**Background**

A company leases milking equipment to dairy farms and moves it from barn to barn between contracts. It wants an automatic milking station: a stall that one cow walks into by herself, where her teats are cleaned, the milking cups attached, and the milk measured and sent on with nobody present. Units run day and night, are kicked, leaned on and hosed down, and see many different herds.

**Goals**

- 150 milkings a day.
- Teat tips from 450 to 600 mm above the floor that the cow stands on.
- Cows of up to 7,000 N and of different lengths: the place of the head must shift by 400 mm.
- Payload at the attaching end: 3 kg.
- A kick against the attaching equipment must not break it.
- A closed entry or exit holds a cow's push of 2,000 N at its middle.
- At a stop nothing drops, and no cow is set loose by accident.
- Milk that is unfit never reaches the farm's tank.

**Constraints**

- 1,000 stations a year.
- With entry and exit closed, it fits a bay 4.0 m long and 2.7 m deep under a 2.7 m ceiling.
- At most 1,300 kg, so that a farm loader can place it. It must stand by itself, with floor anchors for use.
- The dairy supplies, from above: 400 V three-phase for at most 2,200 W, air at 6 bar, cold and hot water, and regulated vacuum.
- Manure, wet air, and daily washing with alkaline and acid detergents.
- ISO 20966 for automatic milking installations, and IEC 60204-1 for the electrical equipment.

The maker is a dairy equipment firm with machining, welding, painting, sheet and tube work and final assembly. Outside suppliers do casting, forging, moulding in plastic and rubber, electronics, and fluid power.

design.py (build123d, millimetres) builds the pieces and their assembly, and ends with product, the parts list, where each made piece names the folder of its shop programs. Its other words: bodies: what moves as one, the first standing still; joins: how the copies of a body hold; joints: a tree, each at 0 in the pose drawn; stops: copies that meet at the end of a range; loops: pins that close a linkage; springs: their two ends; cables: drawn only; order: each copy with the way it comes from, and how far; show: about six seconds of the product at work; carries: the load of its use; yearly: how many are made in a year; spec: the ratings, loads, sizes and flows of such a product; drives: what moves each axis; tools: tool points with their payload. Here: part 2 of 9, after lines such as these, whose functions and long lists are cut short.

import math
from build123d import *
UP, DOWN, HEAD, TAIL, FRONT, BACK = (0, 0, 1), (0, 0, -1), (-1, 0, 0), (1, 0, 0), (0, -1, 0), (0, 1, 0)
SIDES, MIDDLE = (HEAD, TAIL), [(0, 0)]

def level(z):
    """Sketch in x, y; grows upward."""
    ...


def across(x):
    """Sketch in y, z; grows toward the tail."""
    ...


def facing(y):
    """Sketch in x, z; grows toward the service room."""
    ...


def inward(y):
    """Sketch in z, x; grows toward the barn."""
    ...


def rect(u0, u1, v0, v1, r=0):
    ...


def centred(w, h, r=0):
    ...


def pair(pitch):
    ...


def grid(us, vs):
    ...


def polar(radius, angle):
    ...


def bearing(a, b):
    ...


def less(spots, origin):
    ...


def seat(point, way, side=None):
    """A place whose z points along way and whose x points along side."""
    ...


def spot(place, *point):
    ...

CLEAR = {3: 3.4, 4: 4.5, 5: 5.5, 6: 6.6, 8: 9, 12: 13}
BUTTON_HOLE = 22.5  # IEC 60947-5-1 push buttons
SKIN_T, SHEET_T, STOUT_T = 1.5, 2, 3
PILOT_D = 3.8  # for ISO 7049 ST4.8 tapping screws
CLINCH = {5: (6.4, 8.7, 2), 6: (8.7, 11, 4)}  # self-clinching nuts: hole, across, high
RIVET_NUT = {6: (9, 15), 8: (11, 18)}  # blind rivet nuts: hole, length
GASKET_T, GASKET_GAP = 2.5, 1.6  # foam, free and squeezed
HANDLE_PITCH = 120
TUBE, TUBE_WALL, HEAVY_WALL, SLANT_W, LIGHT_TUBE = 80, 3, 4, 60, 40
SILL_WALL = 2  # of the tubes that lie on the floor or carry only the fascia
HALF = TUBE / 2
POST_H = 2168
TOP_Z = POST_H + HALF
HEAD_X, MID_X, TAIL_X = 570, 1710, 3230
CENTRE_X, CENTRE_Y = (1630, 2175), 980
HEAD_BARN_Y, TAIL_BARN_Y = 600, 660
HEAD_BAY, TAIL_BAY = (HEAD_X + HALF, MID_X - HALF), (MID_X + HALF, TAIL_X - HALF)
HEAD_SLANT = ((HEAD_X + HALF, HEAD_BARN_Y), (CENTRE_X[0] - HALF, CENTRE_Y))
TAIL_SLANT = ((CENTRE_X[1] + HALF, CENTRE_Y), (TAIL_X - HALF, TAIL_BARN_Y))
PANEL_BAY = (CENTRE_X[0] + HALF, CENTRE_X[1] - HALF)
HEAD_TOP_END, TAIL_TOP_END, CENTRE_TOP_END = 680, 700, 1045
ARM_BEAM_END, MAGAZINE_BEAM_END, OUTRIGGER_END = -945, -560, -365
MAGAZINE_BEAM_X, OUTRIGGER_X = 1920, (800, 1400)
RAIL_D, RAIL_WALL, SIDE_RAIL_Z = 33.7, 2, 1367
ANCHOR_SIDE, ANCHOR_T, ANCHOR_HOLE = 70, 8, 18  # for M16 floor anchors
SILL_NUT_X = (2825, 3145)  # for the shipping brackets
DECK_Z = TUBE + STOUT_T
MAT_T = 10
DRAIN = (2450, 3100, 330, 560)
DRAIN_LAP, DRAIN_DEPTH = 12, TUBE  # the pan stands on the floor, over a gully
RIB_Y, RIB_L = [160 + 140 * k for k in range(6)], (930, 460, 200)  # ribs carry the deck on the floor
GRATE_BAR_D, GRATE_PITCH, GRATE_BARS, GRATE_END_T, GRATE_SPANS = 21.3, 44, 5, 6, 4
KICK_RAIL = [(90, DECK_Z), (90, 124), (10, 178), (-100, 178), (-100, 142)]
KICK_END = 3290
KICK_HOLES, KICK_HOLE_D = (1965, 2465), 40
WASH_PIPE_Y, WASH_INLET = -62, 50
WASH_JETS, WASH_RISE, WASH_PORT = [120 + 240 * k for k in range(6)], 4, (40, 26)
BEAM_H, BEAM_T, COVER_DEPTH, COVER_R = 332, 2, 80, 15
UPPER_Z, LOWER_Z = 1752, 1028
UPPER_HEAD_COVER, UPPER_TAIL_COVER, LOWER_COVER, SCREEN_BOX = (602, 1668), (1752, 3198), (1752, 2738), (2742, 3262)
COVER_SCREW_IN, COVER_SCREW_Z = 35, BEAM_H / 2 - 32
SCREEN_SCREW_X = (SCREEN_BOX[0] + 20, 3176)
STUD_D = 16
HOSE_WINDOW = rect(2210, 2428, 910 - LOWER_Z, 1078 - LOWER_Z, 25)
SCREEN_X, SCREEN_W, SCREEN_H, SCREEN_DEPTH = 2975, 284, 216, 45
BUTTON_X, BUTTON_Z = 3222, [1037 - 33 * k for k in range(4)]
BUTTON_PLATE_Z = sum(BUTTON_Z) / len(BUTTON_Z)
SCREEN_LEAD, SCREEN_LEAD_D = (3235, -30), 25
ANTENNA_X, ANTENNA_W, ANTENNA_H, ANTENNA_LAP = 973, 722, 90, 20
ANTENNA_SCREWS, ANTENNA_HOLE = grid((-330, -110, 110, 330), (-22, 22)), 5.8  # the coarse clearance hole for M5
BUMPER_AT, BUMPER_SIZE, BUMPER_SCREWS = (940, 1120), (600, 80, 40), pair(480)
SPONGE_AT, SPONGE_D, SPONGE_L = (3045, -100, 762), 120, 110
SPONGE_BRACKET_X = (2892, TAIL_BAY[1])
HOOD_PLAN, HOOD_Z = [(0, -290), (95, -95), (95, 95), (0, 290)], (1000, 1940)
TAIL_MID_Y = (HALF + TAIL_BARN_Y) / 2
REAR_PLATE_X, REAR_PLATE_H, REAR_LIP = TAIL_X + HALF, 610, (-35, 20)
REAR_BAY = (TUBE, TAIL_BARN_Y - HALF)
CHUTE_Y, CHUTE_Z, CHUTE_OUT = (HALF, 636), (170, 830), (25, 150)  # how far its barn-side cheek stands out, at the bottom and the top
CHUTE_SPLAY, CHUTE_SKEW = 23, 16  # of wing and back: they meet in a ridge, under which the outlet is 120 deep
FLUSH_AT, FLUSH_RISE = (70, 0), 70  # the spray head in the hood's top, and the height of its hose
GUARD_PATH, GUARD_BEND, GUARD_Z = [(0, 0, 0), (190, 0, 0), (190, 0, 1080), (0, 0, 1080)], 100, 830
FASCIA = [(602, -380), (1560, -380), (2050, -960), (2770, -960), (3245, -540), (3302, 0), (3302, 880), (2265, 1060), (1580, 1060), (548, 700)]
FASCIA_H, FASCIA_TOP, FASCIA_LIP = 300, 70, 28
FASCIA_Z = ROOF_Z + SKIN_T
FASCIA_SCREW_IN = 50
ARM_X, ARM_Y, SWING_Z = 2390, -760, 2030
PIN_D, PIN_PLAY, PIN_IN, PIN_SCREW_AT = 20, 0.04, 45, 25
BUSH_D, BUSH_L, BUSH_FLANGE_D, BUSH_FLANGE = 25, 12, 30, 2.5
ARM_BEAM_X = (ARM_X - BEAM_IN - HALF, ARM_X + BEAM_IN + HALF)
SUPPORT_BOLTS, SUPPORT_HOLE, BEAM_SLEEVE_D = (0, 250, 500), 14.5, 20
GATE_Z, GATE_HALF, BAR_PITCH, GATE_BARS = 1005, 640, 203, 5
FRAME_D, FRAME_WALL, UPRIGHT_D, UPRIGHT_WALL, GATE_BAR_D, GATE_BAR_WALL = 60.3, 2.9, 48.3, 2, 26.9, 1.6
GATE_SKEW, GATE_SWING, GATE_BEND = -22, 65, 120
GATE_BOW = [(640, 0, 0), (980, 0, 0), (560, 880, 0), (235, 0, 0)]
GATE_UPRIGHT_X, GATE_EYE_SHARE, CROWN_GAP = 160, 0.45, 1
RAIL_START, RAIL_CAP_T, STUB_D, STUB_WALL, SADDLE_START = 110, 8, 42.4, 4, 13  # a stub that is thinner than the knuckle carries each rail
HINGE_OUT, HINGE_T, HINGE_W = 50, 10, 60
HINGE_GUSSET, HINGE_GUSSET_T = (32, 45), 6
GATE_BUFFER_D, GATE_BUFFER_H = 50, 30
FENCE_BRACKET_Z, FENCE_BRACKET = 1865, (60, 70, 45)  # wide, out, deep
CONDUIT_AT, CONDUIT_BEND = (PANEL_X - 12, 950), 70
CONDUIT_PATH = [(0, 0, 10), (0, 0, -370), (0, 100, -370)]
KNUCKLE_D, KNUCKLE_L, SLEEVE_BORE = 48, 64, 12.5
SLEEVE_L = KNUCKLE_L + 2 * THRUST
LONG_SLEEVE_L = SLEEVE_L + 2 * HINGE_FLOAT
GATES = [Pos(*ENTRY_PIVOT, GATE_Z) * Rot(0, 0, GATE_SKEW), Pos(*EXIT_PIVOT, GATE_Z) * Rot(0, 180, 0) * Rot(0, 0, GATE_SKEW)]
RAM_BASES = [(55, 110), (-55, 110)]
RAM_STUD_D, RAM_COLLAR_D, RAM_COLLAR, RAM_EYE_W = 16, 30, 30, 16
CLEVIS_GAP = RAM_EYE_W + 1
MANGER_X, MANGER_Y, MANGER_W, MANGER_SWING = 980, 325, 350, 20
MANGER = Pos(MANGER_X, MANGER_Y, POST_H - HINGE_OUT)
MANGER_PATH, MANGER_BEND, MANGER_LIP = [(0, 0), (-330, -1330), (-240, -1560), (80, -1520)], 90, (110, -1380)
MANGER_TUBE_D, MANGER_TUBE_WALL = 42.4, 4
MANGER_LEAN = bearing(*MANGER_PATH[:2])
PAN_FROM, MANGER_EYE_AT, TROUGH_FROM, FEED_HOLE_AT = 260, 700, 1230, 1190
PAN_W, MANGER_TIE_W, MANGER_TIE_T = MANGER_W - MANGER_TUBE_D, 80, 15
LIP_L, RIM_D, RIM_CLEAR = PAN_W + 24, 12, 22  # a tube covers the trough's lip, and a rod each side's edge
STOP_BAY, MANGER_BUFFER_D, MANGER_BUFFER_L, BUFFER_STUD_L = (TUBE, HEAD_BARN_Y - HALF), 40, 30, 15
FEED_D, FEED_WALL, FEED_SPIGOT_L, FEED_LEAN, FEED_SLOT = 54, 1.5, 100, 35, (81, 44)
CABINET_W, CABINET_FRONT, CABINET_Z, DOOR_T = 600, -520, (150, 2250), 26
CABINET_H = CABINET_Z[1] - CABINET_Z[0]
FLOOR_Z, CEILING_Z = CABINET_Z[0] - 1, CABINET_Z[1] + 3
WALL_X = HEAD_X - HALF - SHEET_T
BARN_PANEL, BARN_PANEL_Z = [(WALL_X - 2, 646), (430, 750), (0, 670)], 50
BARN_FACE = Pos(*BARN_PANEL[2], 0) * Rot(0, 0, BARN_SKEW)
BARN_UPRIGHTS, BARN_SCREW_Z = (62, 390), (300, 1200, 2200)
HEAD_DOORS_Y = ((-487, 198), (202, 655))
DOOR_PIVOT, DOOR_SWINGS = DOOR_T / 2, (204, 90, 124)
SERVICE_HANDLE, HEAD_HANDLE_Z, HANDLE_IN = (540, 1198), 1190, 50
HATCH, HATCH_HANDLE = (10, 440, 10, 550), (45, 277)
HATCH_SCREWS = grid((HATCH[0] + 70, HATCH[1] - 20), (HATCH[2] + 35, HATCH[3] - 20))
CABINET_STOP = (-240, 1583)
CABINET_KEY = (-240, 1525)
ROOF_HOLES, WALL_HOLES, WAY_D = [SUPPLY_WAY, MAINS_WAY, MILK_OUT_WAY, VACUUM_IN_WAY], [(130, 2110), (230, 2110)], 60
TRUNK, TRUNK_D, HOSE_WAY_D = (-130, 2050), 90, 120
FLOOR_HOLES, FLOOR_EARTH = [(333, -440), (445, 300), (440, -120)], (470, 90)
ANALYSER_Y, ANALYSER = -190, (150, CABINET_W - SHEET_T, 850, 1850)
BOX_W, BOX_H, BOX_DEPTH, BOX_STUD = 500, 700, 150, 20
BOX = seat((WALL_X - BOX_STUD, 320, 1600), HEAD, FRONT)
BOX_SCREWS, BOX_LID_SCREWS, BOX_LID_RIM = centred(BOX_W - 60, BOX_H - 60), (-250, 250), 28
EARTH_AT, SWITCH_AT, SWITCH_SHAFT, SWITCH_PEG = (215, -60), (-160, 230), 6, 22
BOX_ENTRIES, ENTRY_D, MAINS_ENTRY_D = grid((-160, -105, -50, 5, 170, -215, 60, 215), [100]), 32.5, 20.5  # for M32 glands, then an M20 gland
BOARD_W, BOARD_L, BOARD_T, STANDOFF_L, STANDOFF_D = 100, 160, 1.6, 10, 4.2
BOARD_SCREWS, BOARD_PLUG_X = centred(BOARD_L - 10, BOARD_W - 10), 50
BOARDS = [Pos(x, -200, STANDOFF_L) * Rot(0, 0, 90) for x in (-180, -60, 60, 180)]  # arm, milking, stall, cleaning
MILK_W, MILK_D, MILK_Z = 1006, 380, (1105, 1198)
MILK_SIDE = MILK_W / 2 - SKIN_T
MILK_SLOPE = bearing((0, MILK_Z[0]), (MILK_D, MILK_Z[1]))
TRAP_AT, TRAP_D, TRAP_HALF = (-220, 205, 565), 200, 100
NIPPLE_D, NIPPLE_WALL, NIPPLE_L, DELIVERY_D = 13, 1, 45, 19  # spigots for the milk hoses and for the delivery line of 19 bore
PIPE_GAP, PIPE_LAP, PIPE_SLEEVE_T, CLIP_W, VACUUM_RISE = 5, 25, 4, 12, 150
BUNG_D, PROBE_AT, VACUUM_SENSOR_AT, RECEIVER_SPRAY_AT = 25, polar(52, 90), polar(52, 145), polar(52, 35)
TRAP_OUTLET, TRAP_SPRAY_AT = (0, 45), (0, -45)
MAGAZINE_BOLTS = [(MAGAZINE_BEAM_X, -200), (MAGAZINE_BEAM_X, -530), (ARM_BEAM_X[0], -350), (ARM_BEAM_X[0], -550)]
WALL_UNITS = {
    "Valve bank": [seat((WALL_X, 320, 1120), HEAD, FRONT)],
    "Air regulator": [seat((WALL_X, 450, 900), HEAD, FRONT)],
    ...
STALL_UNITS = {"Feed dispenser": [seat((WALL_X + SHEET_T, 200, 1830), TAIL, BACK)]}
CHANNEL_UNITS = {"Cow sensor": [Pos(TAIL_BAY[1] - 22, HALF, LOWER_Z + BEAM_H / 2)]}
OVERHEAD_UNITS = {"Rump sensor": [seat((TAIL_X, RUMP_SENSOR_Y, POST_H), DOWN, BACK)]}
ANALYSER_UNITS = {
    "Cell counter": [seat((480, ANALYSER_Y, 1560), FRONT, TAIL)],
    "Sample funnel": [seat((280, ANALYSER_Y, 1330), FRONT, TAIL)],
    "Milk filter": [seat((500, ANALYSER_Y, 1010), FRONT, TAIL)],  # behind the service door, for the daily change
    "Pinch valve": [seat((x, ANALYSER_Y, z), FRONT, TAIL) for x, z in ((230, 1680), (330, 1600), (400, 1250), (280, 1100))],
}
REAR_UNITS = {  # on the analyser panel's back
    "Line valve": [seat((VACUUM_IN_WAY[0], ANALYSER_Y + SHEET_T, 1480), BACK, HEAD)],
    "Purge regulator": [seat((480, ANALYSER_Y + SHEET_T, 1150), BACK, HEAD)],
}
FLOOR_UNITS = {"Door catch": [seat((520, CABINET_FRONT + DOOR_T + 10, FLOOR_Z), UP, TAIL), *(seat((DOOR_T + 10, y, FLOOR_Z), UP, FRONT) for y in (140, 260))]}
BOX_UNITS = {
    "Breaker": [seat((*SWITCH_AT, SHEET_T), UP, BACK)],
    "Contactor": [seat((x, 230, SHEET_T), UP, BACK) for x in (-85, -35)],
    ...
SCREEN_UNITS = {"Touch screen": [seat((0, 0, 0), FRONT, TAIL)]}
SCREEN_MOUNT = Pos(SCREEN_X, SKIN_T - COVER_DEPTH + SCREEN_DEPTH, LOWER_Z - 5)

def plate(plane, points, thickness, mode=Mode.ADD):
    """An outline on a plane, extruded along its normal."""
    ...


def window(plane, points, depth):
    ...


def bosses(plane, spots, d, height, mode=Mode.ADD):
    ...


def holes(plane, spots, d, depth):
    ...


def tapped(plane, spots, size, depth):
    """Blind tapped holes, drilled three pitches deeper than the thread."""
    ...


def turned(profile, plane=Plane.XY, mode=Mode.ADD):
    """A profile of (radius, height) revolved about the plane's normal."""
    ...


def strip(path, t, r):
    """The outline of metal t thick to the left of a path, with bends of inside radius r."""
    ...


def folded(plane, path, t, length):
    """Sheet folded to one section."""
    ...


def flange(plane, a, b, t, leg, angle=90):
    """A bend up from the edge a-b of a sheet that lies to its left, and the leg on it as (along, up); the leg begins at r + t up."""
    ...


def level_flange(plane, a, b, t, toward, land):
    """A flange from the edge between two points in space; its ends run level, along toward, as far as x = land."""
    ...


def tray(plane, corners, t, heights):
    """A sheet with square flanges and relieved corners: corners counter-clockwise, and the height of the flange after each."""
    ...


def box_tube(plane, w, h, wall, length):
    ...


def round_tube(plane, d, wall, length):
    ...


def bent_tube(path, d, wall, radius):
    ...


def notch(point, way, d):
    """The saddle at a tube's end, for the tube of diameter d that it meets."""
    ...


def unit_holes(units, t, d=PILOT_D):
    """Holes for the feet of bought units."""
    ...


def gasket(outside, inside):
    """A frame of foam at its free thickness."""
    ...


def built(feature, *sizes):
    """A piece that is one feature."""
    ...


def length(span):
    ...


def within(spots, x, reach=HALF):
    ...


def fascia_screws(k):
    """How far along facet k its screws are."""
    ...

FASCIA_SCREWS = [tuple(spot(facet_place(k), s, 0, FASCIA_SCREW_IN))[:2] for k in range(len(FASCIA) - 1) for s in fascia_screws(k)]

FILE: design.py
def top_cross(x, y0, y1, wall):
    """A top member that runs toward the barn, drilled for the fascia's rivet nuts."""
    box_tube(inward(0), TUBE, TUBE, wall, y1 - y0)
    holes(level(HALF), less([p for p in within(FASCIA_SCREWS, x) if y0 < p[1] < y1], (x, y0)), RIVET_NUT[6][0], -wall)


def slanted_tube(span):
    skew, run = bearing(*span), math.dist(*span)
    box_tube(across(-TUBE), SLANT_W, TUBE, SILL_WALL, run + 2 * TUBE)
    for x, keep in ((0, Keep.TOP), (run, Keep.BOTTOM)):
        split(bisect_by=Plane((x, 0, 0), z_dir=(*polar(1, -skew), 0)), keep=keep)


def make_post():
    return built(box_tube, Plane.XY, TUBE, TUBE, TUBE_WALL, POST_H)


def make_mid_post():
    return built(box_tube, Plane.XY, TUBE, 2 * TUBE, TUBE_WALL, POST_H)


def make_head_sill():
    return built(box_tube, across(0), TUBE, TUBE, SILL_WALL, length(HEAD_BAY) + TUBE)


def make_tail_sill():
    with BuildPart() as piece:
        box_tube(across(0), TUBE, TUBE, SILL_WALL, length(TAIL_BAY) + TUBE)
        holes(facing(-HALF), less(grid(SILL_NUT_X, [0]), (TAIL_BAY[0], 0)), RIVET_NUT[8][0], -SILL_WALL)
    return piece.part


def make_sill_cap():
    return built(plate, across(0), centred(TUBE, TUBE, 2 * SILL_WALL), SHEET_T)


def make_head_cross():
    return built(box_tube, inward(0), TUBE, TUBE, SILL_WALL, HEAD_BARN_Y - HALF - TUBE)


def make_tail_cross():
    return built(box_tube, inward(0), TUBE, TUBE, SILL_WALL, TAIL_BARN_Y - HALF - TUBE)


def make_centre_cross():
    return built(box_tube, inward(0), TUBE, TUBE, SILL_WALL, CENTRE_Y - HALF)


def make_centre_tie():
    return built(box_tube, across(0), TUBE, TUBE, SILL_WALL, length(PANEL_BAY))


def make_head_slant():
    return built(slanted_tube, HEAD_SLANT)


def make_tail_slant():
    return built(slanted_tube, TAIL_SLANT)


def make_top_beam():
    return built(box_tube, across(0), TUBE, TUBE, TUBE_WALL, TAIL_X - HEAD_X + TUBE)


def make_head_top_cross():
    return built(top_cross, HEAD_X, TUBE, HEAD_TOP_END, TUBE_WALL)


def make_tail_top_cross():
    with BuildPart() as piece:
        top_cross(TAIL_X, TUBE, TAIL_TOP_END, TUBE_WALL)
        unit_holes({name: [Pos(-TAIL_X, -TUBE, -TOP_Z) * place for place in places] for name, places in OVERHEAD_UNITS.items()}, TUBE_WALL, RIVET_NUT[6][0])
    return piece.part


def make_centre_top_cross():
    return built(top_cross, CENTRE_X[0], TUBE, CENTRE_TOP_END, TUBE_WALL)


MANGER_BEAM_SKEW = bearing(*HEAD_SLANT)
MANGER_BEAM_L = HEAD_BARN_Y - TUBE + (MANGER_X - HEAD_SLANT[0][0]) * math.tan(math.radians(MANGER_BEAM_SKEW)) - SLANT_W / 2 / math.cos(math.radians(MANGER_BEAM_SKEW))


def make_manger_beam():
    with BuildPart() as piece:
        box_tube(inward(0), TUBE, TUBE, TUBE_WALL, MANGER_BEAM_L + TUBE)
        split(bisect_by=Plane((0, MANGER_BEAM_L, 0), z_dir=(*polar(1, 90 + MANGER_BEAM_SKEW), 0)), keep=Keep.BOTTOM)
    return piece.part


def make_arm_beam():
    with BuildPart() as piece:
        top_cross(ARM_BEAM_X[0], ARM_BEAM_END, 0, HEAVY_WALL)
        holes(across(-HALF), [(ARM_Y + y - ARM_BEAM_END, 0) for y in SUPPORT_BOLTS], BEAM_SLEEVE_D, TUBE)
        holes(level(-HALF), less(within(MAGAZINE_BOLTS, ARM_BEAM_X[0]), (ARM_BEAM_X[0], ARM_BEAM_END)), RIVET_NUT[8][0], HEAVY_WALL)
    return piece.part


def make_beam_sleeve():
    return built(round_tube, level(-TUBE), BEAM_SLEEVE_D, (BEAM_SLEEVE_D - CLEAR[12]) / 2, TUBE)


def make_magazine_beam():
    with BuildPart() as piece:
        box_tube(inward(0), TUBE, TUBE, HEAVY_WALL, -MAGAZINE_BEAM_END)
        holes(level(-HALF), less(within(MAGAZINE_BOLTS, MAGAZINE_BEAM_X), (MAGAZINE_BEAM_X, MAGAZINE_BEAM_END)), RIVET_NUT[8][0], HEAVY_WALL)
    return piece.part


def make_outrigger():
    with BuildPart() as piece:
        box_tube(inward(0), LIGHT_TUBE, LIGHT_TUBE, TUBE_WALL, -OUTRIGGER_END)
        holes(level(LIGHT_TUBE / 2), [(0, FASCIA[0][1] + FASCIA_SCREW_IN - OUTRIGGER_END)], RIVET_NUT[6][0], -TUBE_WALL)
    return piece.part


def make_head_rail():
    return built(round_tube, across(0), RAIL_D, RAIL_WALL, length(HEAD_BAY))


def make_tail_rail():
    return built(round_tube, across(0), RAIL_D, RAIL_WALL, length(TAIL_BAY))


def make_panel_bar():
    return built(round_tube, across(0), RAIL_D, RAIL_WALL, length(PANEL_BAY))


def make_panel_rail():
    return built(round_tube, across(0), FRAME_D, FRAME_WALL, length(PANEL_BAY))


def make_anchor_plate():
    with BuildPart() as piece:
        side = ANCHOR_SIDE / 2
        plate(Plane.XY, [(-side, -side), (side, -side, 12), (side, side, 12), (-side, side)], ANCHOR_T)
        holes(Plane.XY, [(8, 0)], ANCHOR_HOLE, ANCHOR_T)
    return piece.part


# ---------------------------------------------------------------- deck and walls


def deck_plan(service_y, gap):
    """The stall's floor, clear of the posts by gap, from the foot of the head post."""
    out, lap = HALF + gap, 28
    (x1, x2), inner = CENTRE_X, CENTRE_Y - out
    points = [(HEAD_X + out, service_y), (MID_X - out, service_y), (MID_X - out, TUBE + gap), (MID_X + out, TUBE + gap), (MID_X + out, service_y), (TAIL_X - out, service_y)] if service_y < TUBE else [(HEAD_X + out, service_y), (TAIL_X - out, service_y)]
    points += [(TAIL_X - out, TAIL_BARN_Y + lap), (x2 + out, CENTRE_Y + lap), (x2 + out, inner), (x2 - out, inner), (x2 - out, CENTRE_Y + lap), (x1 + out, CENTRE_Y + lap), (x1 + out, inner), (x1 - out, inner), (x1 - out, CENTRE_Y + lap), (HEAD_X + out, HEAD_BARN_Y + lap)]
    return less(points, (HEAD_X, 0))


DRAIN_OPENING = rect(DRAIN[0] - HEAD_X, DRAIN[1] - HEAD_X, *DRAIN[2:], 5)
DRAIN_L, DRAIN_W = length(DRAIN[:2]), length(DRAIN[2:])
DRAIN_MID = (sum(DRAIN[:2]) / 2, sum(DRAIN[2:]) / 2)
GRATE_L = DRAIN_L - 12
GRATE_H = DRAIN_DEPTH - SHEET_T + STOUT_T + MAT_T


def make_deck():
    with BuildPart() as piece:
        plate(Plane.XY, deck_plan(2, 2), STOUT_T)
        window(Plane.XY, DRAIN_OPENING, STOUT_T)
    return piece.part


def rib(run):
    """Stands on the floor under the deck; water passes through the arches."""
    plate(facing(0), rect(0, run, 0, TUBE), -SHEET_T)
    holes(facing(0), [(run / 4, 0), (3 * run / 4, 0)], 30, -SHEET_T)


def make_long_rib():
    return built(rib, RIB_L[0])


def make_middle_rib():
    return built(rib, RIB_L[1])


def make_short_rib():
    return built(rib, RIB_L[2])


def make_mat():
    with BuildPart() as piece:
        plate(Plane.XY, deck_plan(KICK_RAIL[0][0] + 5, 5), MAT_T)
        window(Plane.XY, DRAIN_OPENING, MAT_T)
    return piece.part


def make_drain_pan():
    with BuildPart() as piece:
        tray(Plane.XY, centred(DRAIN_L + 2 * DRAIN_LAP, DRAIN_W + 2 * DRAIN_LAP), SHEET_T, [DRAIN_DEPTH] * 4)
        holes(Plane.XY, [(DRAIN_L / 2 - 80, 0)], 75, SHEET_T)
    return piece.part


GRATE_SPOTS = [(GRATE_PITCH * (k - (GRATE_BARS - 1) / 2), GRATE_H - GRATE_BAR_D / 2 - 2) for k in range(GRATE_BARS)]


def grate_plate(height):
    side = DRAIN_W / 2 - 4
    plate(across(0), rect(-side, side, 0, height, 3), GRATE_END_T)
    window(across(0), rect(-side + 30, side - 30, -10, 25, 8), GRATE_END_T)


def make_grate_end():
    return built(grate_plate, GRATE_H)


def make_grate_saddle():
    with BuildPart() as piece:
        grate_plate(GRATE_SPOTS[0][1] - 3)
        holes(across(0), GRATE_SPOTS, GRATE_BAR_D, GRATE_END_T)
    return piece.part


def make_grate_bar():
    return built(round_tube, across(0), GRATE_BAR_D, RAIL_WALL, GRATE_L - 2 * GRATE_END_T)


def make_kick_rail():
    with BuildPart() as piece:
        folded(across(0), KICK_RAIL, SHEET_T, KICK_END - TAIL_BAY[0])
        window(Plane.XY, rect(length(TAIL_BAY), KICK_END, -2, 2 * TUBE), KICK_RAIL[2][1])
        for x in WASH_JETS:
            window(inward(TUBE), rect(DECK_Z - 10, DECK_Z + WASH_PORT[1], x - WASH_PORT[0] / 2, x + WASH_PORT[0] / 2, 6), 20)
        foot_edge, top_edge = (Vector(0, *corner) for corner in KICK_RAIL[1:3])
        slope = Plane((foot_edge + top_edge) / 2, TAIL, (top_edge - foot_edge).cross(Vector(TAIL)))
        holes(slope, grid([x - TAIL_BAY[0] for x in KICK_HOLES], [0]), KICK_HOLE_D, -SHEET_T)
    return piece.part


def make_wash_pipe():
    with BuildPart() as piece:
        round_tube(across(0), GRATE_BAR_D, RAIL_WALL, length(TAIL_BAY) + HALF)
        holes(Rot(WASH_RISE, 0, 0) * inward(0), grid([0], WASH_JETS), 3, GRATE_BAR_D)  # jets that flush the floor through the kick rail
        holes(facing(0), [(WASH_INLET, 0)], NIPPLE_D, GRATE_BAR_D)
    return piece.part


def make_pipe_cap():
    return built(bosses, across(0), MIDDLE, GRATE_BAR_D, SHEET_T)


SIDE_WALL_H = LOWER_Z - BEAM_H / 2 - DECK_Z


def make_side_wall():
    return built(plate, facing(0), rect(-1.5, length(HEAD_BAY) + 1.5, 0, SIDE_WALL_H + 0.5), SHEET_T)


def make_gusset():
    return built(plate, facing(0), [(0, 0), (0, -420), (20, -420), (340, -20), (340, 0)], SHEET_T)


def make_upper_wall():
    return built(plate, facing(0), rect(0, length(HEAD_BAY), 0, POST_H - UPPER_Z - BEAM_H / 2), SHEET_T)


def channel(run):
    side = BEAM_H / 2
    folded(across(0), [(0, -side), (TUBE, -side), (TUBE, side), (0, side)], BEAM_T, run)


def make_head_channel():
    with BuildPart() as piece:
        channel(length(HEAD_BAY))
        holes(facing(TUBE), [(BUMPER_AT[0] - HEAD_BAY[0] + u, BUMPER_AT[1] - LOWER_Z) for u, v in BUMPER_SCREWS], CLEAR[6], BEAM_T)
    return piece.part


def make_tail_channel():
    with BuildPart() as piece:
        channel(length(TAIL_BAY))
        unit_holes({name: [Pos(-TAIL_BAY[0], 0, -LOWER_Z) * place for place in places] for name, places in CHANNEL_UNITS.items()}, BEAM_T)
    return piece.part


COVER_PATH = [(0, BEAM_H / 2), (-COVER_DEPTH, BEAM_H / 2), (-COVER_DEPTH, -BEAM_H / 2), (0, -BEAM_H / 2)]


def cover_screws(span):
    return grid(SCREEN_SCREW_X if span == SCREEN_BOX else (span[0] + COVER_SCREW_IN, span[1] - COVER_SCREW_IN), (-COVER_SCREW_Z, COVER_SCREW_Z))


def cover(span):
    plate(across(0), strip(COVER_PATH, SKIN_T, COVER_R), length(span))
    holes(facing(-COVER_DEPTH), less(cover_screws(span), (span[0], 0)), CLEAR[5], -SKIN_T)


def make_upper_head_cover():
    return built(cover, UPPER_HEAD_COVER)


def make_upper_tail_cover():
    return built(cover, UPPER_TAIL_COVER)


def make_lower_cover():
    with BuildPart() as piece:
        cover(LOWER_COVER)
        window(facing(-COVER_DEPTH).shift_origin((-LOWER_COVER[0], -COVER_DEPTH, 0)), HOSE_WINDOW, -SKIN_T)
    return piece.part


def make_screen_box():
    with BuildPart() as piece:
        cover(SCREEN_BOX)
        face = facing(-COVER_DEPTH)
        window(face.shift_origin((SCREEN_X - SCREEN_BOX[0], -COVER_DEPTH, SCREEN_MOUNT.position.Z - LOWER_Z)), centred(SCREEN_W, SCREEN_H, 3), -SKIN_T)
        holes(face, less(grid([BUTTON_X], BUTTON_Z), (SCREEN_BOX[0], LOWER_Z)), BUTTON_HOLE, -SKIN_T)
        holes(level(BEAM_H / 2), less([SCREEN_LEAD], (SCREEN_BOX[0], 0)), SCREEN_LEAD_D, -SKIN_T)
    return piece.part


def make_cover_end():
    return built(plate, across(0), strip(COVER_PATH, SKIN_T, COVER_R)[len(COVER_PATH):], SKIN_T)


def make_button_plate():
    with BuildPart() as piece:
        plate(Plane.XY, centred(54, 140, 4), SKIN_T)
        holes(Plane.XY, [(0, z - BUTTON_PLATE_Z) for z in BUTTON_Z], BUTTON_HOLE, SKIN_T)
    return piece.part


def make_screen_wing():
    side = BEAM_H / 2 + 10
    return built(plate, facing(0), [(0, -side), (55, -side, 18), (55, side, 18), (0, side)], STOUT_T)


def make_screen_bracket():
    with BuildPart() as piece:
        depth, side = TUBE - BEAM_T - SCREEN_MOUNT.position.Y, 192
        folded(level(-110), [(-side, depth), (-side, 0), (side, 0), (side, depth)], SHEET_T, 220)
        unit_holes(SCREEN_UNITS, SHEET_T)
        window(facing(0), centred(240, 130, 20), -SHEET_T)
    return piece.part


def stud(height):
    bosses(Plane.XY, MIDDLE, STUD_D, height)
    tapped(level(height).reverse(), MIDDLE, 5, 10)


def make_cover_stud():
    return built(stud, TUBE - BEAM_T + COVER_DEPTH - SKIN_T)


def make_module_stud():
    return built(stud, TUBE - BEAM_T)


def make_box_stud():
    """Stands in a hole of the wall, and is welded from the stall's side and ground flush."""
    return built(stud, BOX_STUD + SHEET_T)


def make_antenna_plate():
    with BuildPart() as piece:
        plate(Plane.XY, rect(-ANTENNA_W / 2, ANTENNA_W / 2, -ANTENNA_H / 2 - ANTENNA_LAP, ANTENNA_H / 2), SHEET_T)
        holes(Plane.XY, ANTENNA_SCREWS, ANTENNA_HOLE, SHEET_T)
    return piece.part


def make_bumper():
    with BuildPart() as piece:
        plate(Plane.XY, centred(*BUMPER_SIZE[:2]), BUMPER_SIZE[2])
        tapped(Plane.XY, BUMPER_SCREWS, 6, 18)
    return piece.part


SPONGE_BRACKET_Y = -20


def make_sponge_bracket():
    with BuildPart() as piece:
        run, drop = length(SPONGE_BRACKET_X), 75
        folded(across(0), [(TUBE - 5, 0), (SPONGE_BRACKET_Y, 0), (SPONGE_BRACKET_Y, -drop - 50)], STOUT_T, run)
        window(facing(0), [(0, -20), (0, -2 * drop), (120, -2 * drop), (120, -drop), (20, -drop)], TUBE)
        window(facing(0), rect(190, run, -2 * drop, -drop), TUBE)
        holes(facing(0), [(SPONGE_AT[0] - SPONGE_BRACKET_X[0], SPONGE_AT[2] - LOWER_Z + BEAM_H / 2)], 10, TUBE)  # for the stub's plug weld
    return piece.part


SPONGE_STUB_L = SPONGE_BRACKET_Y - SPONGE_AT[1] + SPONGE_L - 12


def make_sponge_stub():
    return built(bosses, Plane.XY, MIDDLE, STUD_D, SPONGE_STUB_L)


def make_rear_hood():
    return built(folded, Plane.XY, HOOD_PLAN, SKIN_T, length(HOOD_Z))


def make_hood_top():
    with BuildPart() as piece:
        plate(Plane.XY, strip(HOOD_PLAN, SKIN_T, SKIN_T)[len(HOOD_PLAN):], SKIN_T)
        holes(Plane.XY, [FLUSH_AT], BUNG_D, SKIN_T)
    return piece.part


def rim_centre(path, t, d):
    """The axis of a tube that lies on the cut end of folded sheet."""
    end = Vector(path[-1])
    way = (end - Vector(path[-2])).normalized()
    return tuple(end + Vector(-way.Y, way.X) * (t / 2) + way * (d / 2))[:2]


REAR_PATH = [(-35, 0), (0, 0), (0, REAR_PLATE_H - TUBE), (REAR_LIP[0], REAR_PLATE_H - TUBE + REAR_LIP[1])]
REAR_RAIL_AT = rim_centre(REAR_PATH, SHEET_T, RAIL_D)


def make_rear_plate():
    return built(folded, facing(length(REAR_BAY) / 2), REAR_PATH, SHEET_T, length(REAR_BAY))


def make_rear_rail():
    """Covers the rear plate's top edge, at the height of the hocks."""
    return built(round_tube, inward(0), RAIL_D, RAIL_WALL, length(REAR_BAY))

def make_manure_chute():
    """A leaning back, with an upright cheek on the barn side and an upright wing that meets it in a ridge."""
    (y0, y1), levels = CHUTE_Y, (0, length(CHUTE_Z))
    splay, skew = (math.tan(math.radians(angle)) for angle in (CHUTE_SPLAY, CHUTE_SKEW))
    cheek = [Vector(out, y1, z) for out, z in zip(CHUTE_OUT, levels)]
    ridge = [Vector(splay * s, y0 + s, p.Z) for p in cheek for s in [(p.X + skew * (y1 - y0)) / (splay + skew)]]
    back = Plane(ridge[0], cheek[0] - ridge[0], (cheek[1] - cheek[0]).cross(cheek[0] - ridge[0]))
    with BuildPart() as piece:
        plate(back, [tuple(back.to_local_coords(p))[:2] for p in (*ridge, *cheek[::-1])], SKIN_T)
        level_flange(back, *cheek[::-1], SKIN_T, Vector(HEAD), 0)
        level_flange(back, *ridge, SKIN_T, Vector(polar(1, -90 - CHUTE_SPLAY)), polar(SKIN_T, CHUTE_SPLAY)[0])
    return piece.part


def make_tail_guard():
    return built(bent_tube, GUARD_PATH, RAIL_D, RAIL_WALL, GUARD_BEND)


# ---------------------------------------------------------------- fascia


def facet(k):
    """One facet: a channel whose flanges are mitred to its neighbours."""
    t, r, run = SKIN_T, 2 * SKIN_T, math.dist(FASCIA[k], FASCIA[k + 1])
    turn = lambda i: (bearing(FASCIA[i], FASCIA[i + 1]) - bearing(FASCIA[i - 1], FASCIA[i]) + 180) % 360 - 180 if 0 < i < len(FASCIA) - 1 else 0
    first, last = (math.tan(math.radians(turn(i) / 2)) for i in (k, k + 1))
    a, b = max(r * first, 0), max(r * last, 0)
    plate(Plane.XY, rect(max(t * first, 0), run - max(t * last, 0), r, FASCIA_H - r), t)
    bent = run - a - b
    flange(Plane.XY, (a, r), (run - b, r), t, [(0, r), (bent, r), (bent + b - FASCIA_TOP * last, FASCIA_TOP), (FASCIA_TOP * first - a, FASCIA_TOP)])
    flange(Plane.XY, (run - b, FASCIA_H - r), (a, FASCIA_H - r), t, [(0, r), (bent, r), (bent + a - FASCIA_LIP * first, FASCIA_LIP), (FASCIA_LIP * last - b, FASCIA_LIP)])
    if fascia_screws(k):
        holes(inward(0), grid([FASCIA_SCREW_IN], fascia_screws(k)), CLEAR[6], t)


def make_service_fascia():
    return built(facet, 0)


def make_canopy_head_fascia():
    return built(facet, 1)


def make_canopy_front_fascia():
    return built(facet, 2)


def make_canopy_tail_fascia():
    return built(facet, 3)


def make_corner_fascia():
    return built(facet, 4)


FLUSH_WAY = (TAIL_MID_Y - FASCIA[5][1], FASCIA_Z - HOOD_Z[1] - FLUSH_RISE)


def make_tail_fascia():
    with BuildPart() as piece:
        facet(5)
        holes(Plane.XY, [FLUSH_WAY], SCREEN_LEAD_D, SKIN_T)
    return piece.part


def make_entry_fascia():
    return built(facet, 6)


def make_barn_fascia():
    return built(facet, 7)


def make_exit_fascia():
    return built(facet, 8)


# ---------------------------------------------------------------- gates and manger


def bend_centre(path, k, radius):
    corner = Vector(path[k])
    back, on = ((Vector(path[i]) - corner).normalized() for i in (k - 1, k + 1))
    return corner + (back + on).normalized() * (radius / math.sin(math.acos(back.dot(on)) / 2))


def crown(k):
    """The middle of bend k of a gate's bow, and the way the tube runs there."""
    centre = bend_centre(GATE_BOW, k, GATE_BEND)
    out = (Vector(GATE_BOW[k]) - centre).normalized()
    return centre + out * GATE_BEND, Vector(UP).cross(out)


GATE_POSTS = [Vector(GATE_UPRIGHT_X, 0), crown(1)[0], crown(2)[0]]
LEAF_SPANS = [(b - a).length for a, b in zip(GATE_POSTS, GATE_POSTS[1:])]


def notched_tube(d, wall, span, host_d):
    """A tube along z between the axes of two tubes that run along x."""
    start = math.sqrt(host_d**2 - d**2) / 2 + 2
    round_tube(level(start), d, wall, span - 2 * start)
    for z in (0, span):
        notch((0, 0, z), TAIL, host_d)


def make_gate_rail():
    return built(round_tube, across(RAIL_START), FRAME_D, FRAME_WALL, GATE_BOW[0][0] - RAIL_START)


def make_rail_cap():
    return built(bosses, across(RAIL_START), MIDDLE, FRAME_D, -RAIL_CAP_T)


def make_hinge_stub():
    with BuildPart() as piece:
        round_tube(across(SADDLE_START), STUB_D, STUB_WALL, RAIL_START - RAIL_CAP_T - SADDLE_START)
        notch((0, 0, 0), UP, KNUCKLE_D)
    return piece.part


BOW_PATH = [*GATE_BOW[:-1], tuple(Vector(GATE_BOW[-1]) + (Vector(GATE_BOW[-2]) - Vector(GATE_BOW[-1])).normalized() * 16)]


def make_gate_bow():
    with BuildPart() as piece:
        bent_tube(BOW_PATH, FRAME_D, FRAME_WALL, GATE_BEND)
        notch(GATE_BOW[-1], TAIL, FRAME_D)
    return piece.part


def make_gate_upright():
    return built(notched_tube, UPRIGHT_D, UPRIGHT_WALL, 2 * GATE_HALF, FRAME_D)


def make_corner_upright():
    return built(notched_tube, UPRIGHT_D, UPRIGHT_WALL, 2 * (GATE_HALF - CROWN_GAP), FRAME_D)


def make_inner_bar():
    return built(notched_tube, GATE_BAR_D, GATE_BAR_WALL, LEAF_SPANS[0], UPRIGHT_D)


def make_outer_bar():
    return built(notched_tube, GATE_BAR_D, GATE_BAR_WALL, LEAF_SPANS[1], UPRIGHT_D)


def sleeve_profile(bore, d, z0, z1, edge=0.5):
    """A ring with all four edges chamfered."""
    a, b = bore / 2, d / 2
    return [(a + edge, z0), (b - edge, z0), (b, z0 + edge), (b, z1 - edge), (b - edge, z1), (a + edge, z1), (a, z1 - edge), (a, z0 + edge)]


def make_knuckle():
    return built(turned, sleeve_profile(BUSH_D, KNUCKLE_D, -KNUCKLE_L / 2, KNUCKLE_L / 2))


def hinge_sleeve(run):
    turned(sleeve_profile(SLEEVE_BORE, PIN_D - PIN_PLAY, -run / 2, run / 2))


def make_hinge_sleeve():
    return built(hinge_sleeve, SLEEVE_L)


def make_long_sleeve():
    return built(hinge_sleeve, LONG_SLEEVE_L)


def make_hinge_plate():
    with BuildPart() as piece:
        side = HINGE_W / 2
        plate(level(-HINGE_T / 2), [(-HINGE_OUT, -side), (22, -side + 8, 18), (22, side - 8, 18), (-HINGE_OUT, side)], HINGE_T)
        holes(level(-HINGE_T / 2), MIDDLE, CLEAR[12], HINGE_T)
    return piece.part


def make_hinge_gusset():
    out, high = HINGE_GUSSET
    return built(plate, facing(HINGE_GUSSET_T / 2), [(0, 0), (out, 0), (out, 8), (8, high), (0, high)], HINGE_GUSSET_T)


def gate_buffer_at(gate, x):
    """Where a buffer on the line x meets the shut gate's first bend, from the stall's side."""
    centre, reach = spot(gate, *bend_centre(GATE_BOW, 1, GATE_BEND)), GATE_BEND + (FRAME_D + GATE_BUFFER_D) / 2
    return x, centre.Y - math.sqrt(reach**2 - (x - centre.X) ** 2)


GATE_BUFFERS_AT = [gate_buffer_at(GATES[0], TAIL_BAY[1] - HINGE_OUT), gate_buffer_at(GATES[1], HEAD_BAY[0] + HINGE_OUT)]


def gate_stop(post_y):
    """A lug for a buffer, from the face of the post whose middle is at post_y."""
    side, nose = HINGE_W / 2, 20
    plate(Plane.XY, [(-HINGE_OUT, post_y - side), (nose, -nose, 15), (nose, nose + 2, 15), (-nose, nose + 2, 15), (-HINGE_OUT, post_y + side)], -HINGE_T)
    holes(Plane.XY, MIDDLE, CLEAR[12], -HINGE_T)


def make_entry_stop():
    return built(gate_stop, GATE_BUFFERS_AT[0][1] - TAIL_BARN_Y)


def make_exit_stop():
    return built(gate_stop, HEAD_BARN_Y - GATE_BUFFERS_AT[1][1])


def make_fence_bracket():
    """The barn's fence is pinned to it."""
    (w, out, deep), t = FENCE_BRACKET, STOUT_T
    with BuildPart() as piece:
        folded(facing(out), [(w / 2, -deep), (w / 2, 0), (-w / 2, 0), (-w / 2, -deep)], t, out)
        window(across(-w), [(15, -deep), (out, -deep), (out, -20)], 2 * w)
        holes(Plane.XY, [(0, out - 25)], CLEAR[12], -t)
    return piece.part


def make_air_conduit():
    """Leads the gate rams' tubes down from the tank's lid."""
    return built(bent_tube, CONDUIT_PATH, RAIL_D, RAIL_WALL, CONDUIT_BEND)


def make_ram_bracket():
    with BuildPart() as piece:
        side, (x, y) = length(PANEL_BAY) / 2, RAM_BASES[0]
        plate(Plane.XY, [(-side, -30), (side, -30), (side, 30), (x + 25, y + 25, 20), (-x - 25, y + 25, 20), (-side, 30)], HINGE_T)
        holes(Plane.XY, RAM_BASES, CLEAR[12], HINGE_T)
    return piece.part


RAM_STUD_H = RAM_COLLAR + RAM_EYE_W + 0.4


def make_ram_stud():
    with BuildPart() as piece:
        r = (RAM_STUD_D - 0.1) / 2
        turned([(0, -6), (5.9, -6), (6.4, -5.5), (6.4, 0), (RAM_COLLAR_D / 2, 0), (RAM_COLLAR_D / 2, RAM_COLLAR), (r, RAM_COLLAR), (r, RAM_STUD_H - 0.5), (r - 0.5, RAM_STUD_H), (0, RAM_STUD_H)])
        tapped(level(RAM_STUD_H).reverse(), MIDDLE, 8, 16)
    return piece.part


def make_ram_sleeve():
    """Clamped in a clevis; the eye of the manger's ram turns on it."""
    return built(turned, sleeve_profile(SLEEVE_BORE, RAM_STUD_D - 0.1, -CLEVIS_GAP / 2, CLEVIS_GAP / 2, 0.3))


MANGER_TUBE = [(x, 0, z) for x, z in (polar(SADDLE_START, MANGER_LEAN), *MANGER_PATH[1:])]
PAN_PATH = [polar(PAN_FROM, MANGER_LEAN), *MANGER_PATH[1:], MANGER_LIP]
PAN_BACK = seat((0, 0, 0), (*polar(1, MANGER_LEAN - 90)[:1], 0, polar(1, MANGER_LEAN - 90)[1]), (polar(1, MANGER_LEAN)[0], 0, polar(1, MANGER_LEAN)[1]))
FEED_HOLE = (FEED_HOLE_AT, 110)
FEED_SPIGOT = Pos(*FEED_HOLE, 0) * Rot(0, FEED_LEAN - 90, 0)
LIP_AT = rim_centre(PAN_PATH, SHEET_T, RAIL_D)
TROUGH_EDGE = strip([polar(TROUGH_FROM, MANGER_LEAN), *PAN_PATH[1:]], SHEET_T, SHEET_T)[len(PAN_PATH):]
RIM_SLOPE, RIM_L = bearing(TROUGH_EDGE[0], TROUGH_EDGE[-1]), round(math.dist(TROUGH_EDGE[0][:2], TROUGH_EDGE[-1][:2]) - 2 * RIM_CLEAR)
MANGER_REST = spot(MANGER, *bend_centre(MANGER_TUBE, 1, MANGER_BEND)) - Vector(MANGER_BEND + MANGER_TUBE_D / 2, 0, 0)


def make_manger_tube():
    with BuildPart() as piece:
        bent_tube(MANGER_TUBE, MANGER_TUBE_D, MANGER_TUBE_WALL, MANGER_BEND)
        notch((0, 0, 0), BACK, KNUCKLE_D)
    return piece.part


def make_manger_pan():
    with BuildPart() as piece:
        folded(facing(PAN_W / 2), PAN_PATH, SHEET_T, PAN_W)
        with BuildSketch(Plane(PAN_BACK * Pos(*FEED_HOLE, 0))):
            SlotOverall(*FEED_SLOT)
        extrude(amount=-SHEET_T, mode=Mode.SUBTRACT)
    return piece.part


def make_manger_tie():
    """Takes the air cylinder's force from the pan's back to both tubes."""
    return built(plate, Plane.XY, centred(MANGER_TIE_W, PAN_W), MANGER_TIE_T)


def make_trough_side():
    with BuildPart() as piece:
        plate(facing(0), [(x - MANGER_PATH[2][0], z - MANGER_PATH[2][1], r) for x, z, r in TROUGH_EDGE], SHEET_T)
        holes(facing(0), less([LIP_AT], MANGER_PATH[2]), RAIL_D, SHEET_T)
    return piece.part


def make_trough_lip():
    return built(round_tube, inward(-LIP_L / 2), RAIL_D, RAIL_WALL, LIP_L)


def make_lip_cap():
    return built(bosses, Plane.XY, MIDDLE, RAIL_D, SHEET_T)


def make_trough_rim():
    return built(bosses, across(0), MIDDLE, RIM_D, RIM_L)


def make_feed_spigot():
    with BuildPart() as piece:
        round_tube(level(-FEED_D), FEED_D, FEED_WALL, FEED_D + FEED_SPIGOT_L)
        split(bisect_by=Plane(Rot(0, 90 - FEED_LEAN, 0)), keep=Keep.TOP)
    return piece.part


def make_manger_stop():
    """Between the head posts; its buffers end the manger's way back before the ram does."""
    with BuildPart() as piece:
        box_tube(inward(0), LIGHT_TUBE, LIGHT_TUBE, SHEET_T, length(STOP_BAY))
        holes(across(LIGHT_TUBE / 2), less(pair(MANGER_W), (STOP_BAY[0] - MANGER_Y, 0)), RIVET_NUT[8][0], -SHEET_T)
    return piece.part


# ---------------------------------------------------------------- tall cabinet: its pieces share the datum under its head side

CABINET_PLAN = [(0, CABINET_FRONT), (CABINET_W, CABINET_FRONT), (CABINET_W, -1), (WALL_X + SHEET_T, -1), (WALL_X + SHEET_T, 640), (WALL_X - 4, 640), (429, 747), (0, 667)]
DOORS = [seat((0, CABINET_FRONT, CABINET_Z[0]), BACK, UP), seat((0, HEAD_DOORS_Y[0][0], CABINET_Z[0]), TAIL, BACK), seat((0, HEAD_DOORS_Y[1][1], CABINET_Z[0]), TAIL, UP)]
DOOR_PIVOTS = [(DOOR_PIVOT, CABINET_FRONT + DOOR_PIVOT), (DOOR_PIVOT, HEAD_DOORS_Y[0][0] + DOOR_PIVOT), (DOOR_PIVOT, HEAD_DOORS_Y[1][1] - DOOR_PIVOT)]
BARN_UPRIGHT_PLACES = [BARN_FACE * Pos(s, -SKIN_T - LIGHT_TUBE / 2, FLOOR_Z) for s in BARN_UPRIGHTS]
LEGS = [(86, -480), (520, -400), (86, 600), (400, 680)]


def make_cabinet_floor():
    with BuildPart() as piece:
        plate(level(FLOOR_Z), CABINET_PLAN, -STOUT_T)
        holes(level(FLOOR_Z), DOOR_PIVOTS, CLINCH[6][0], -STOUT_T)
        holes(level(FLOOR_Z), FLOOR_HOLES, WAY_D, -STOUT_T)
        holes(level(FLOOR_Z), [FLOOR_EARTH], CLEAR[6], -STOUT_T)
        unit_holes(FLOOR_UNITS, STOUT_T, CLINCH[5][0])
    return piece.part


def make_cabinet_roof():
    with BuildPart() as piece:
        plate(Plane.XY, CABINET_PLAN, SHEET_T)
        holes(Plane.XY, DOOR_PIVOTS, CLINCH[6][0], SHEET_T)
        holes(Plane.XY, ROOF_HOLES, WAY_D, SHEET_T)
    return piece.part


def make_cabinet_wall():
    with BuildPart() as piece:
        plate(across(WALL_X), rect(0, HEAD_BARN_Y + HALF - 6, FLOOR_Z, CEILING_Z), SHEET_T)
        holes(across(WALL_X), WALL_HOLES, WAY_D, SHEET_T)
        holes(across(WALL_X), [(BOX.position.Y - u, BOX.position.Z + v) for u, v in BOX_SCREWS], STUD_D, SHEET_T)
        unit_holes(WALL_UNITS | STALL_UNITS, SHEET_T, CLINCH[5][0])
    return piece.part


CABINET_MILK_WAY = (-170, 400)
VACUUM_WAY = (TRAP_AT[1] + TRAP_OUTLET[1], TRAP_AT[2] + TRAP_HALF + VACUUM_RISE)  # in the milk module's side
CABINET_VACUUM_WAY = (VACUUM_WAY[0] - MILK_D, VACUUM_WAY[1])


def make_cabinet_side():
    with BuildPart() as piece:
        y = CABINET_FRONT + DOOR_T + 7
        folded(level(FLOOR_Z), [(CABINET_W - 30, y), (CABINET_W, y), (CABINET_W, 0)], SHEET_T, CEILING_Z - FLOOR_Z)
        holes(across(CABINET_W), [CABINET_STOP, CABINET_KEY], BUTTON_HOLE, -SHEET_T)
        holes(across(CABINET_W), [TRUNK], TRUNK_D, -SHEET_T)
        holes(across(CABINET_W), [CABINET_MILK_WAY], HOSE_WAY_D, -SHEET_T)
        holes(across(CABINET_W), [CABINET_VACUUM_WAY], WAY_D, -SHEET_T)
    return piece.part


def make_cabinet_upright():
    with BuildPart() as piece:
        box_tube(Plane.XY, LIGHT_TUBE, LIGHT_TUBE, SHEET_T, CEILING_Z - FLOOR_Z)
        holes(facing(LIGHT_TUBE / 2), [(0, z - FLOOR_Z) for z in BARN_SCREW_Z], PILOT_D, SHEET_T)
    return piece.part


def make_cabinet_leg():
    return built(box_tube, Plane.XY, LIGHT_TUBE, LIGHT_TUBE, TUBE_WALL, FLOOR_Z - STOUT_T)


def make_barn_panel():
    with BuildPart() as piece:
        folded(level(BARN_PANEL_Z), BARN_PANEL, SKIN_T, CEILING_Z + SHEET_T - BARN_PANEL_Z)
        holes(Plane(BARN_FACE * facing(0).location), grid(BARN_UPRIGHTS, BARN_SCREW_Z), CLEAR[5], SKIN_T)
    return piece.part


def door(width, handle, upright_x):
    """A door leaf with both long edges folded; its height lies along x or along y."""
    turn = (lambda u, v: (v, u)) if upright_x else (lambda u, v: (u, v))
    tray(Plane.XY, rect(0, turn(width, CABINET_H)[0], 0, turn(width, CABINET_H)[1]), SKIN_T, turn(0, DOOR_T) * 2)
    holes(Plane.XY, [turn(handle[0], handle[1] - CABINET_Z[0] + s) for s, _ in pair(HANDLE_PITCH)], CLEAR[6], SKIN_T)


def door_end(width):
    """The strip that closes a leaf at top and bottom, and carries its pivot."""
    t = SKIN_T
    plate(Plane.XY, [(t, t, t), (width - t, t, t), (width - t, DOOR_T), (t, DOOR_T)], t)
    holes(Plane.XY, [(DOOR_PIVOT, DOOR_PIVOT)], CLEAR[6], t)


def make_door_strike():
    """Stands on a door's lower end, flat against the magnet of its catch."""
    return built(plate, facing(0), [(-20, 0), (20, 0), (20, 20, 4), (-20, 20, 4)], SKIN_T)


def make_service_door_end():
    return built(door_end, CABINET_W)


def make_wide_door_end():
    return built(door_end, length(HEAD_DOORS_Y[0]))


def make_narrow_door_end():
    return built(door_end, length(HEAD_DOORS_Y[1]))


def make_service_door():
    return built(door, CABINET_W, SERVICE_HANDLE, True)


def make_wide_door():
    with BuildPart() as piece:
        width = length(HEAD_DOORS_Y[0])
        door(width, (width - HANDLE_IN, HEAD_HANDLE_Z), False)
        window(Plane.XY, rect(HATCH[0] + 15, HATCH[1] - 40, HATCH[2] + 55, HATCH[3] - 40, 15), SKIN_T)
        holes(Plane.XY, HATCH_SCREWS, CLEAR[5], SKIN_T)
    return piece.part


def make_narrow_door():
    width = length(HEAD_DOORS_Y[1])
    return built(door, width, (width - HANDLE_IN, HEAD_HANDLE_Z), True)


def make_hatch():
    with BuildPart() as piece:
        plate(Plane.XY, rect(*HATCH, 6), -SKIN_T)
        holes(Plane.XY, HATCH_SCREWS, CLEAR[5], -SKIN_T)
        holes(Plane.XY, [(HATCH_HANDLE[0], HATCH_HANDLE[1] + s) for s, _ in pair(HANDLE_PITCH)], CLEAR[6], -SKIN_T)
    return piece.part


def make_analyser_panel():
    with BuildPart() as piece:
        x0, x1, z0, z1 = ANALYSER
        folded(level(z0), [(x0, ANALYSER_Y + 30), (x0, ANALYSER_Y), (x1, ANALYSER_Y), (x1, ANALYSER_Y + 30)], SHEET_T, z1 - z0)
        unit_holes(ANALYSER_UNITS | REAR_UNITS, SHEET_T)
    return piece.part


BOX_LID_Z = BOX_DEPTH + GASKET_GAP + SKIN_T
BOX_LID_SCREW_Z = BOX_DEPTH - 12
BOARD_POSTS = [tuple(spot(place, u, v, 0))[:2] for place in BOARDS for u, v in BOARD_SCREWS]


def make_electrical_box():
    """Its corners and their reliefs are welded shut after folding, and are drawn as folded."""
    with BuildPart() as piece:
        tray(Plane.XY, centred(BOX_W, BOX_H), SHEET_T, [BOX_DEPTH] * 4)
        unit_holes(BOX_UNITS, SHEET_T)
        holes(Plane.XY, BOX_SCREWS, CLEAR[5], SHEET_T)
        holes(Plane.XY, BOARD_POSTS, STANDOFF_D, SHEET_T)
        holes(across(-BOX_W / 2), grid(BOX_LID_SCREWS, [BOX_LID_SCREW_Z]), PILOT_D, BOX_W)
        holes(Plane.XY, [EARTH_AT], CLEAR[6], SHEET_T)
        holes(inward(BOX_H / 2), [(z, x) for x, z in BOX_ENTRIES[1:]], ENTRY_D, -SHEET_T)
        holes(inward(BOX_H / 2), [BOX_ENTRIES[0][::-1]], MAINS_ENTRY_D, -SHEET_T)
    return piece.part


def make_box_lid():
    with BuildPart() as piece:
        w = BOX_W + 2 * SKIN_T
        tray(level(BOX_LID_Z).reverse(), centred(w, BOX_H + 4 * SKIN_T), SKIN_T, [BOX_LID_RIM] * 4)
        holes(across(-w / 2), grid(BOX_LID_SCREWS, [BOX_LID_SCREW_Z]), CLEAR[5], w)
        holes(level(BOX_LID_Z), [SWITCH_AT], BUTTON_HOLE, -SKIN_T)
        holes(level(BOX_LID_Z), [(SWITCH_AT[0], SWITCH_AT[1] + SWITCH_PEG)], CLEAR[4], -SKIN_T)
        holes(level(BOX_LID_Z), [EARTH_AT], CLEAR[6], -SKIN_T)
    return piece.part


def make_box_gasket():
    return built(gasket, centred(BOX_W - 1, BOX_H + 1, 3), centred(BOX_W - 20, BOX_H - 20, 3))


def make_bus_board():
    with BuildPart() as piece:
        plate(Plane.XY, centred(BOARD_L, BOARD_W), BOARD_T)
        holes(Plane.XY, BOARD_SCREWS, 3.2, BOARD_T)
    return piece.part


# ---------------------------------------------------------------- milk module: its pieces share the datum under the middle of its front

MILK_INSIDE = MILK_SIDE - SHEET_T
MILK_WAY = (CABINET_MILK_WAY[0] + MILK_D, CABINET_MILK_WAY[1])
LID_EAR = [(6, 14, 8), (14, 6, 8), (14, -6, 8), (6, -16, 6), (6, -30, 4)]  # the lid's back edge swings round it


def lid_height(y):
    return MILK_Z[0] + y * math.tan(math.radians(MILK_SLOPE))
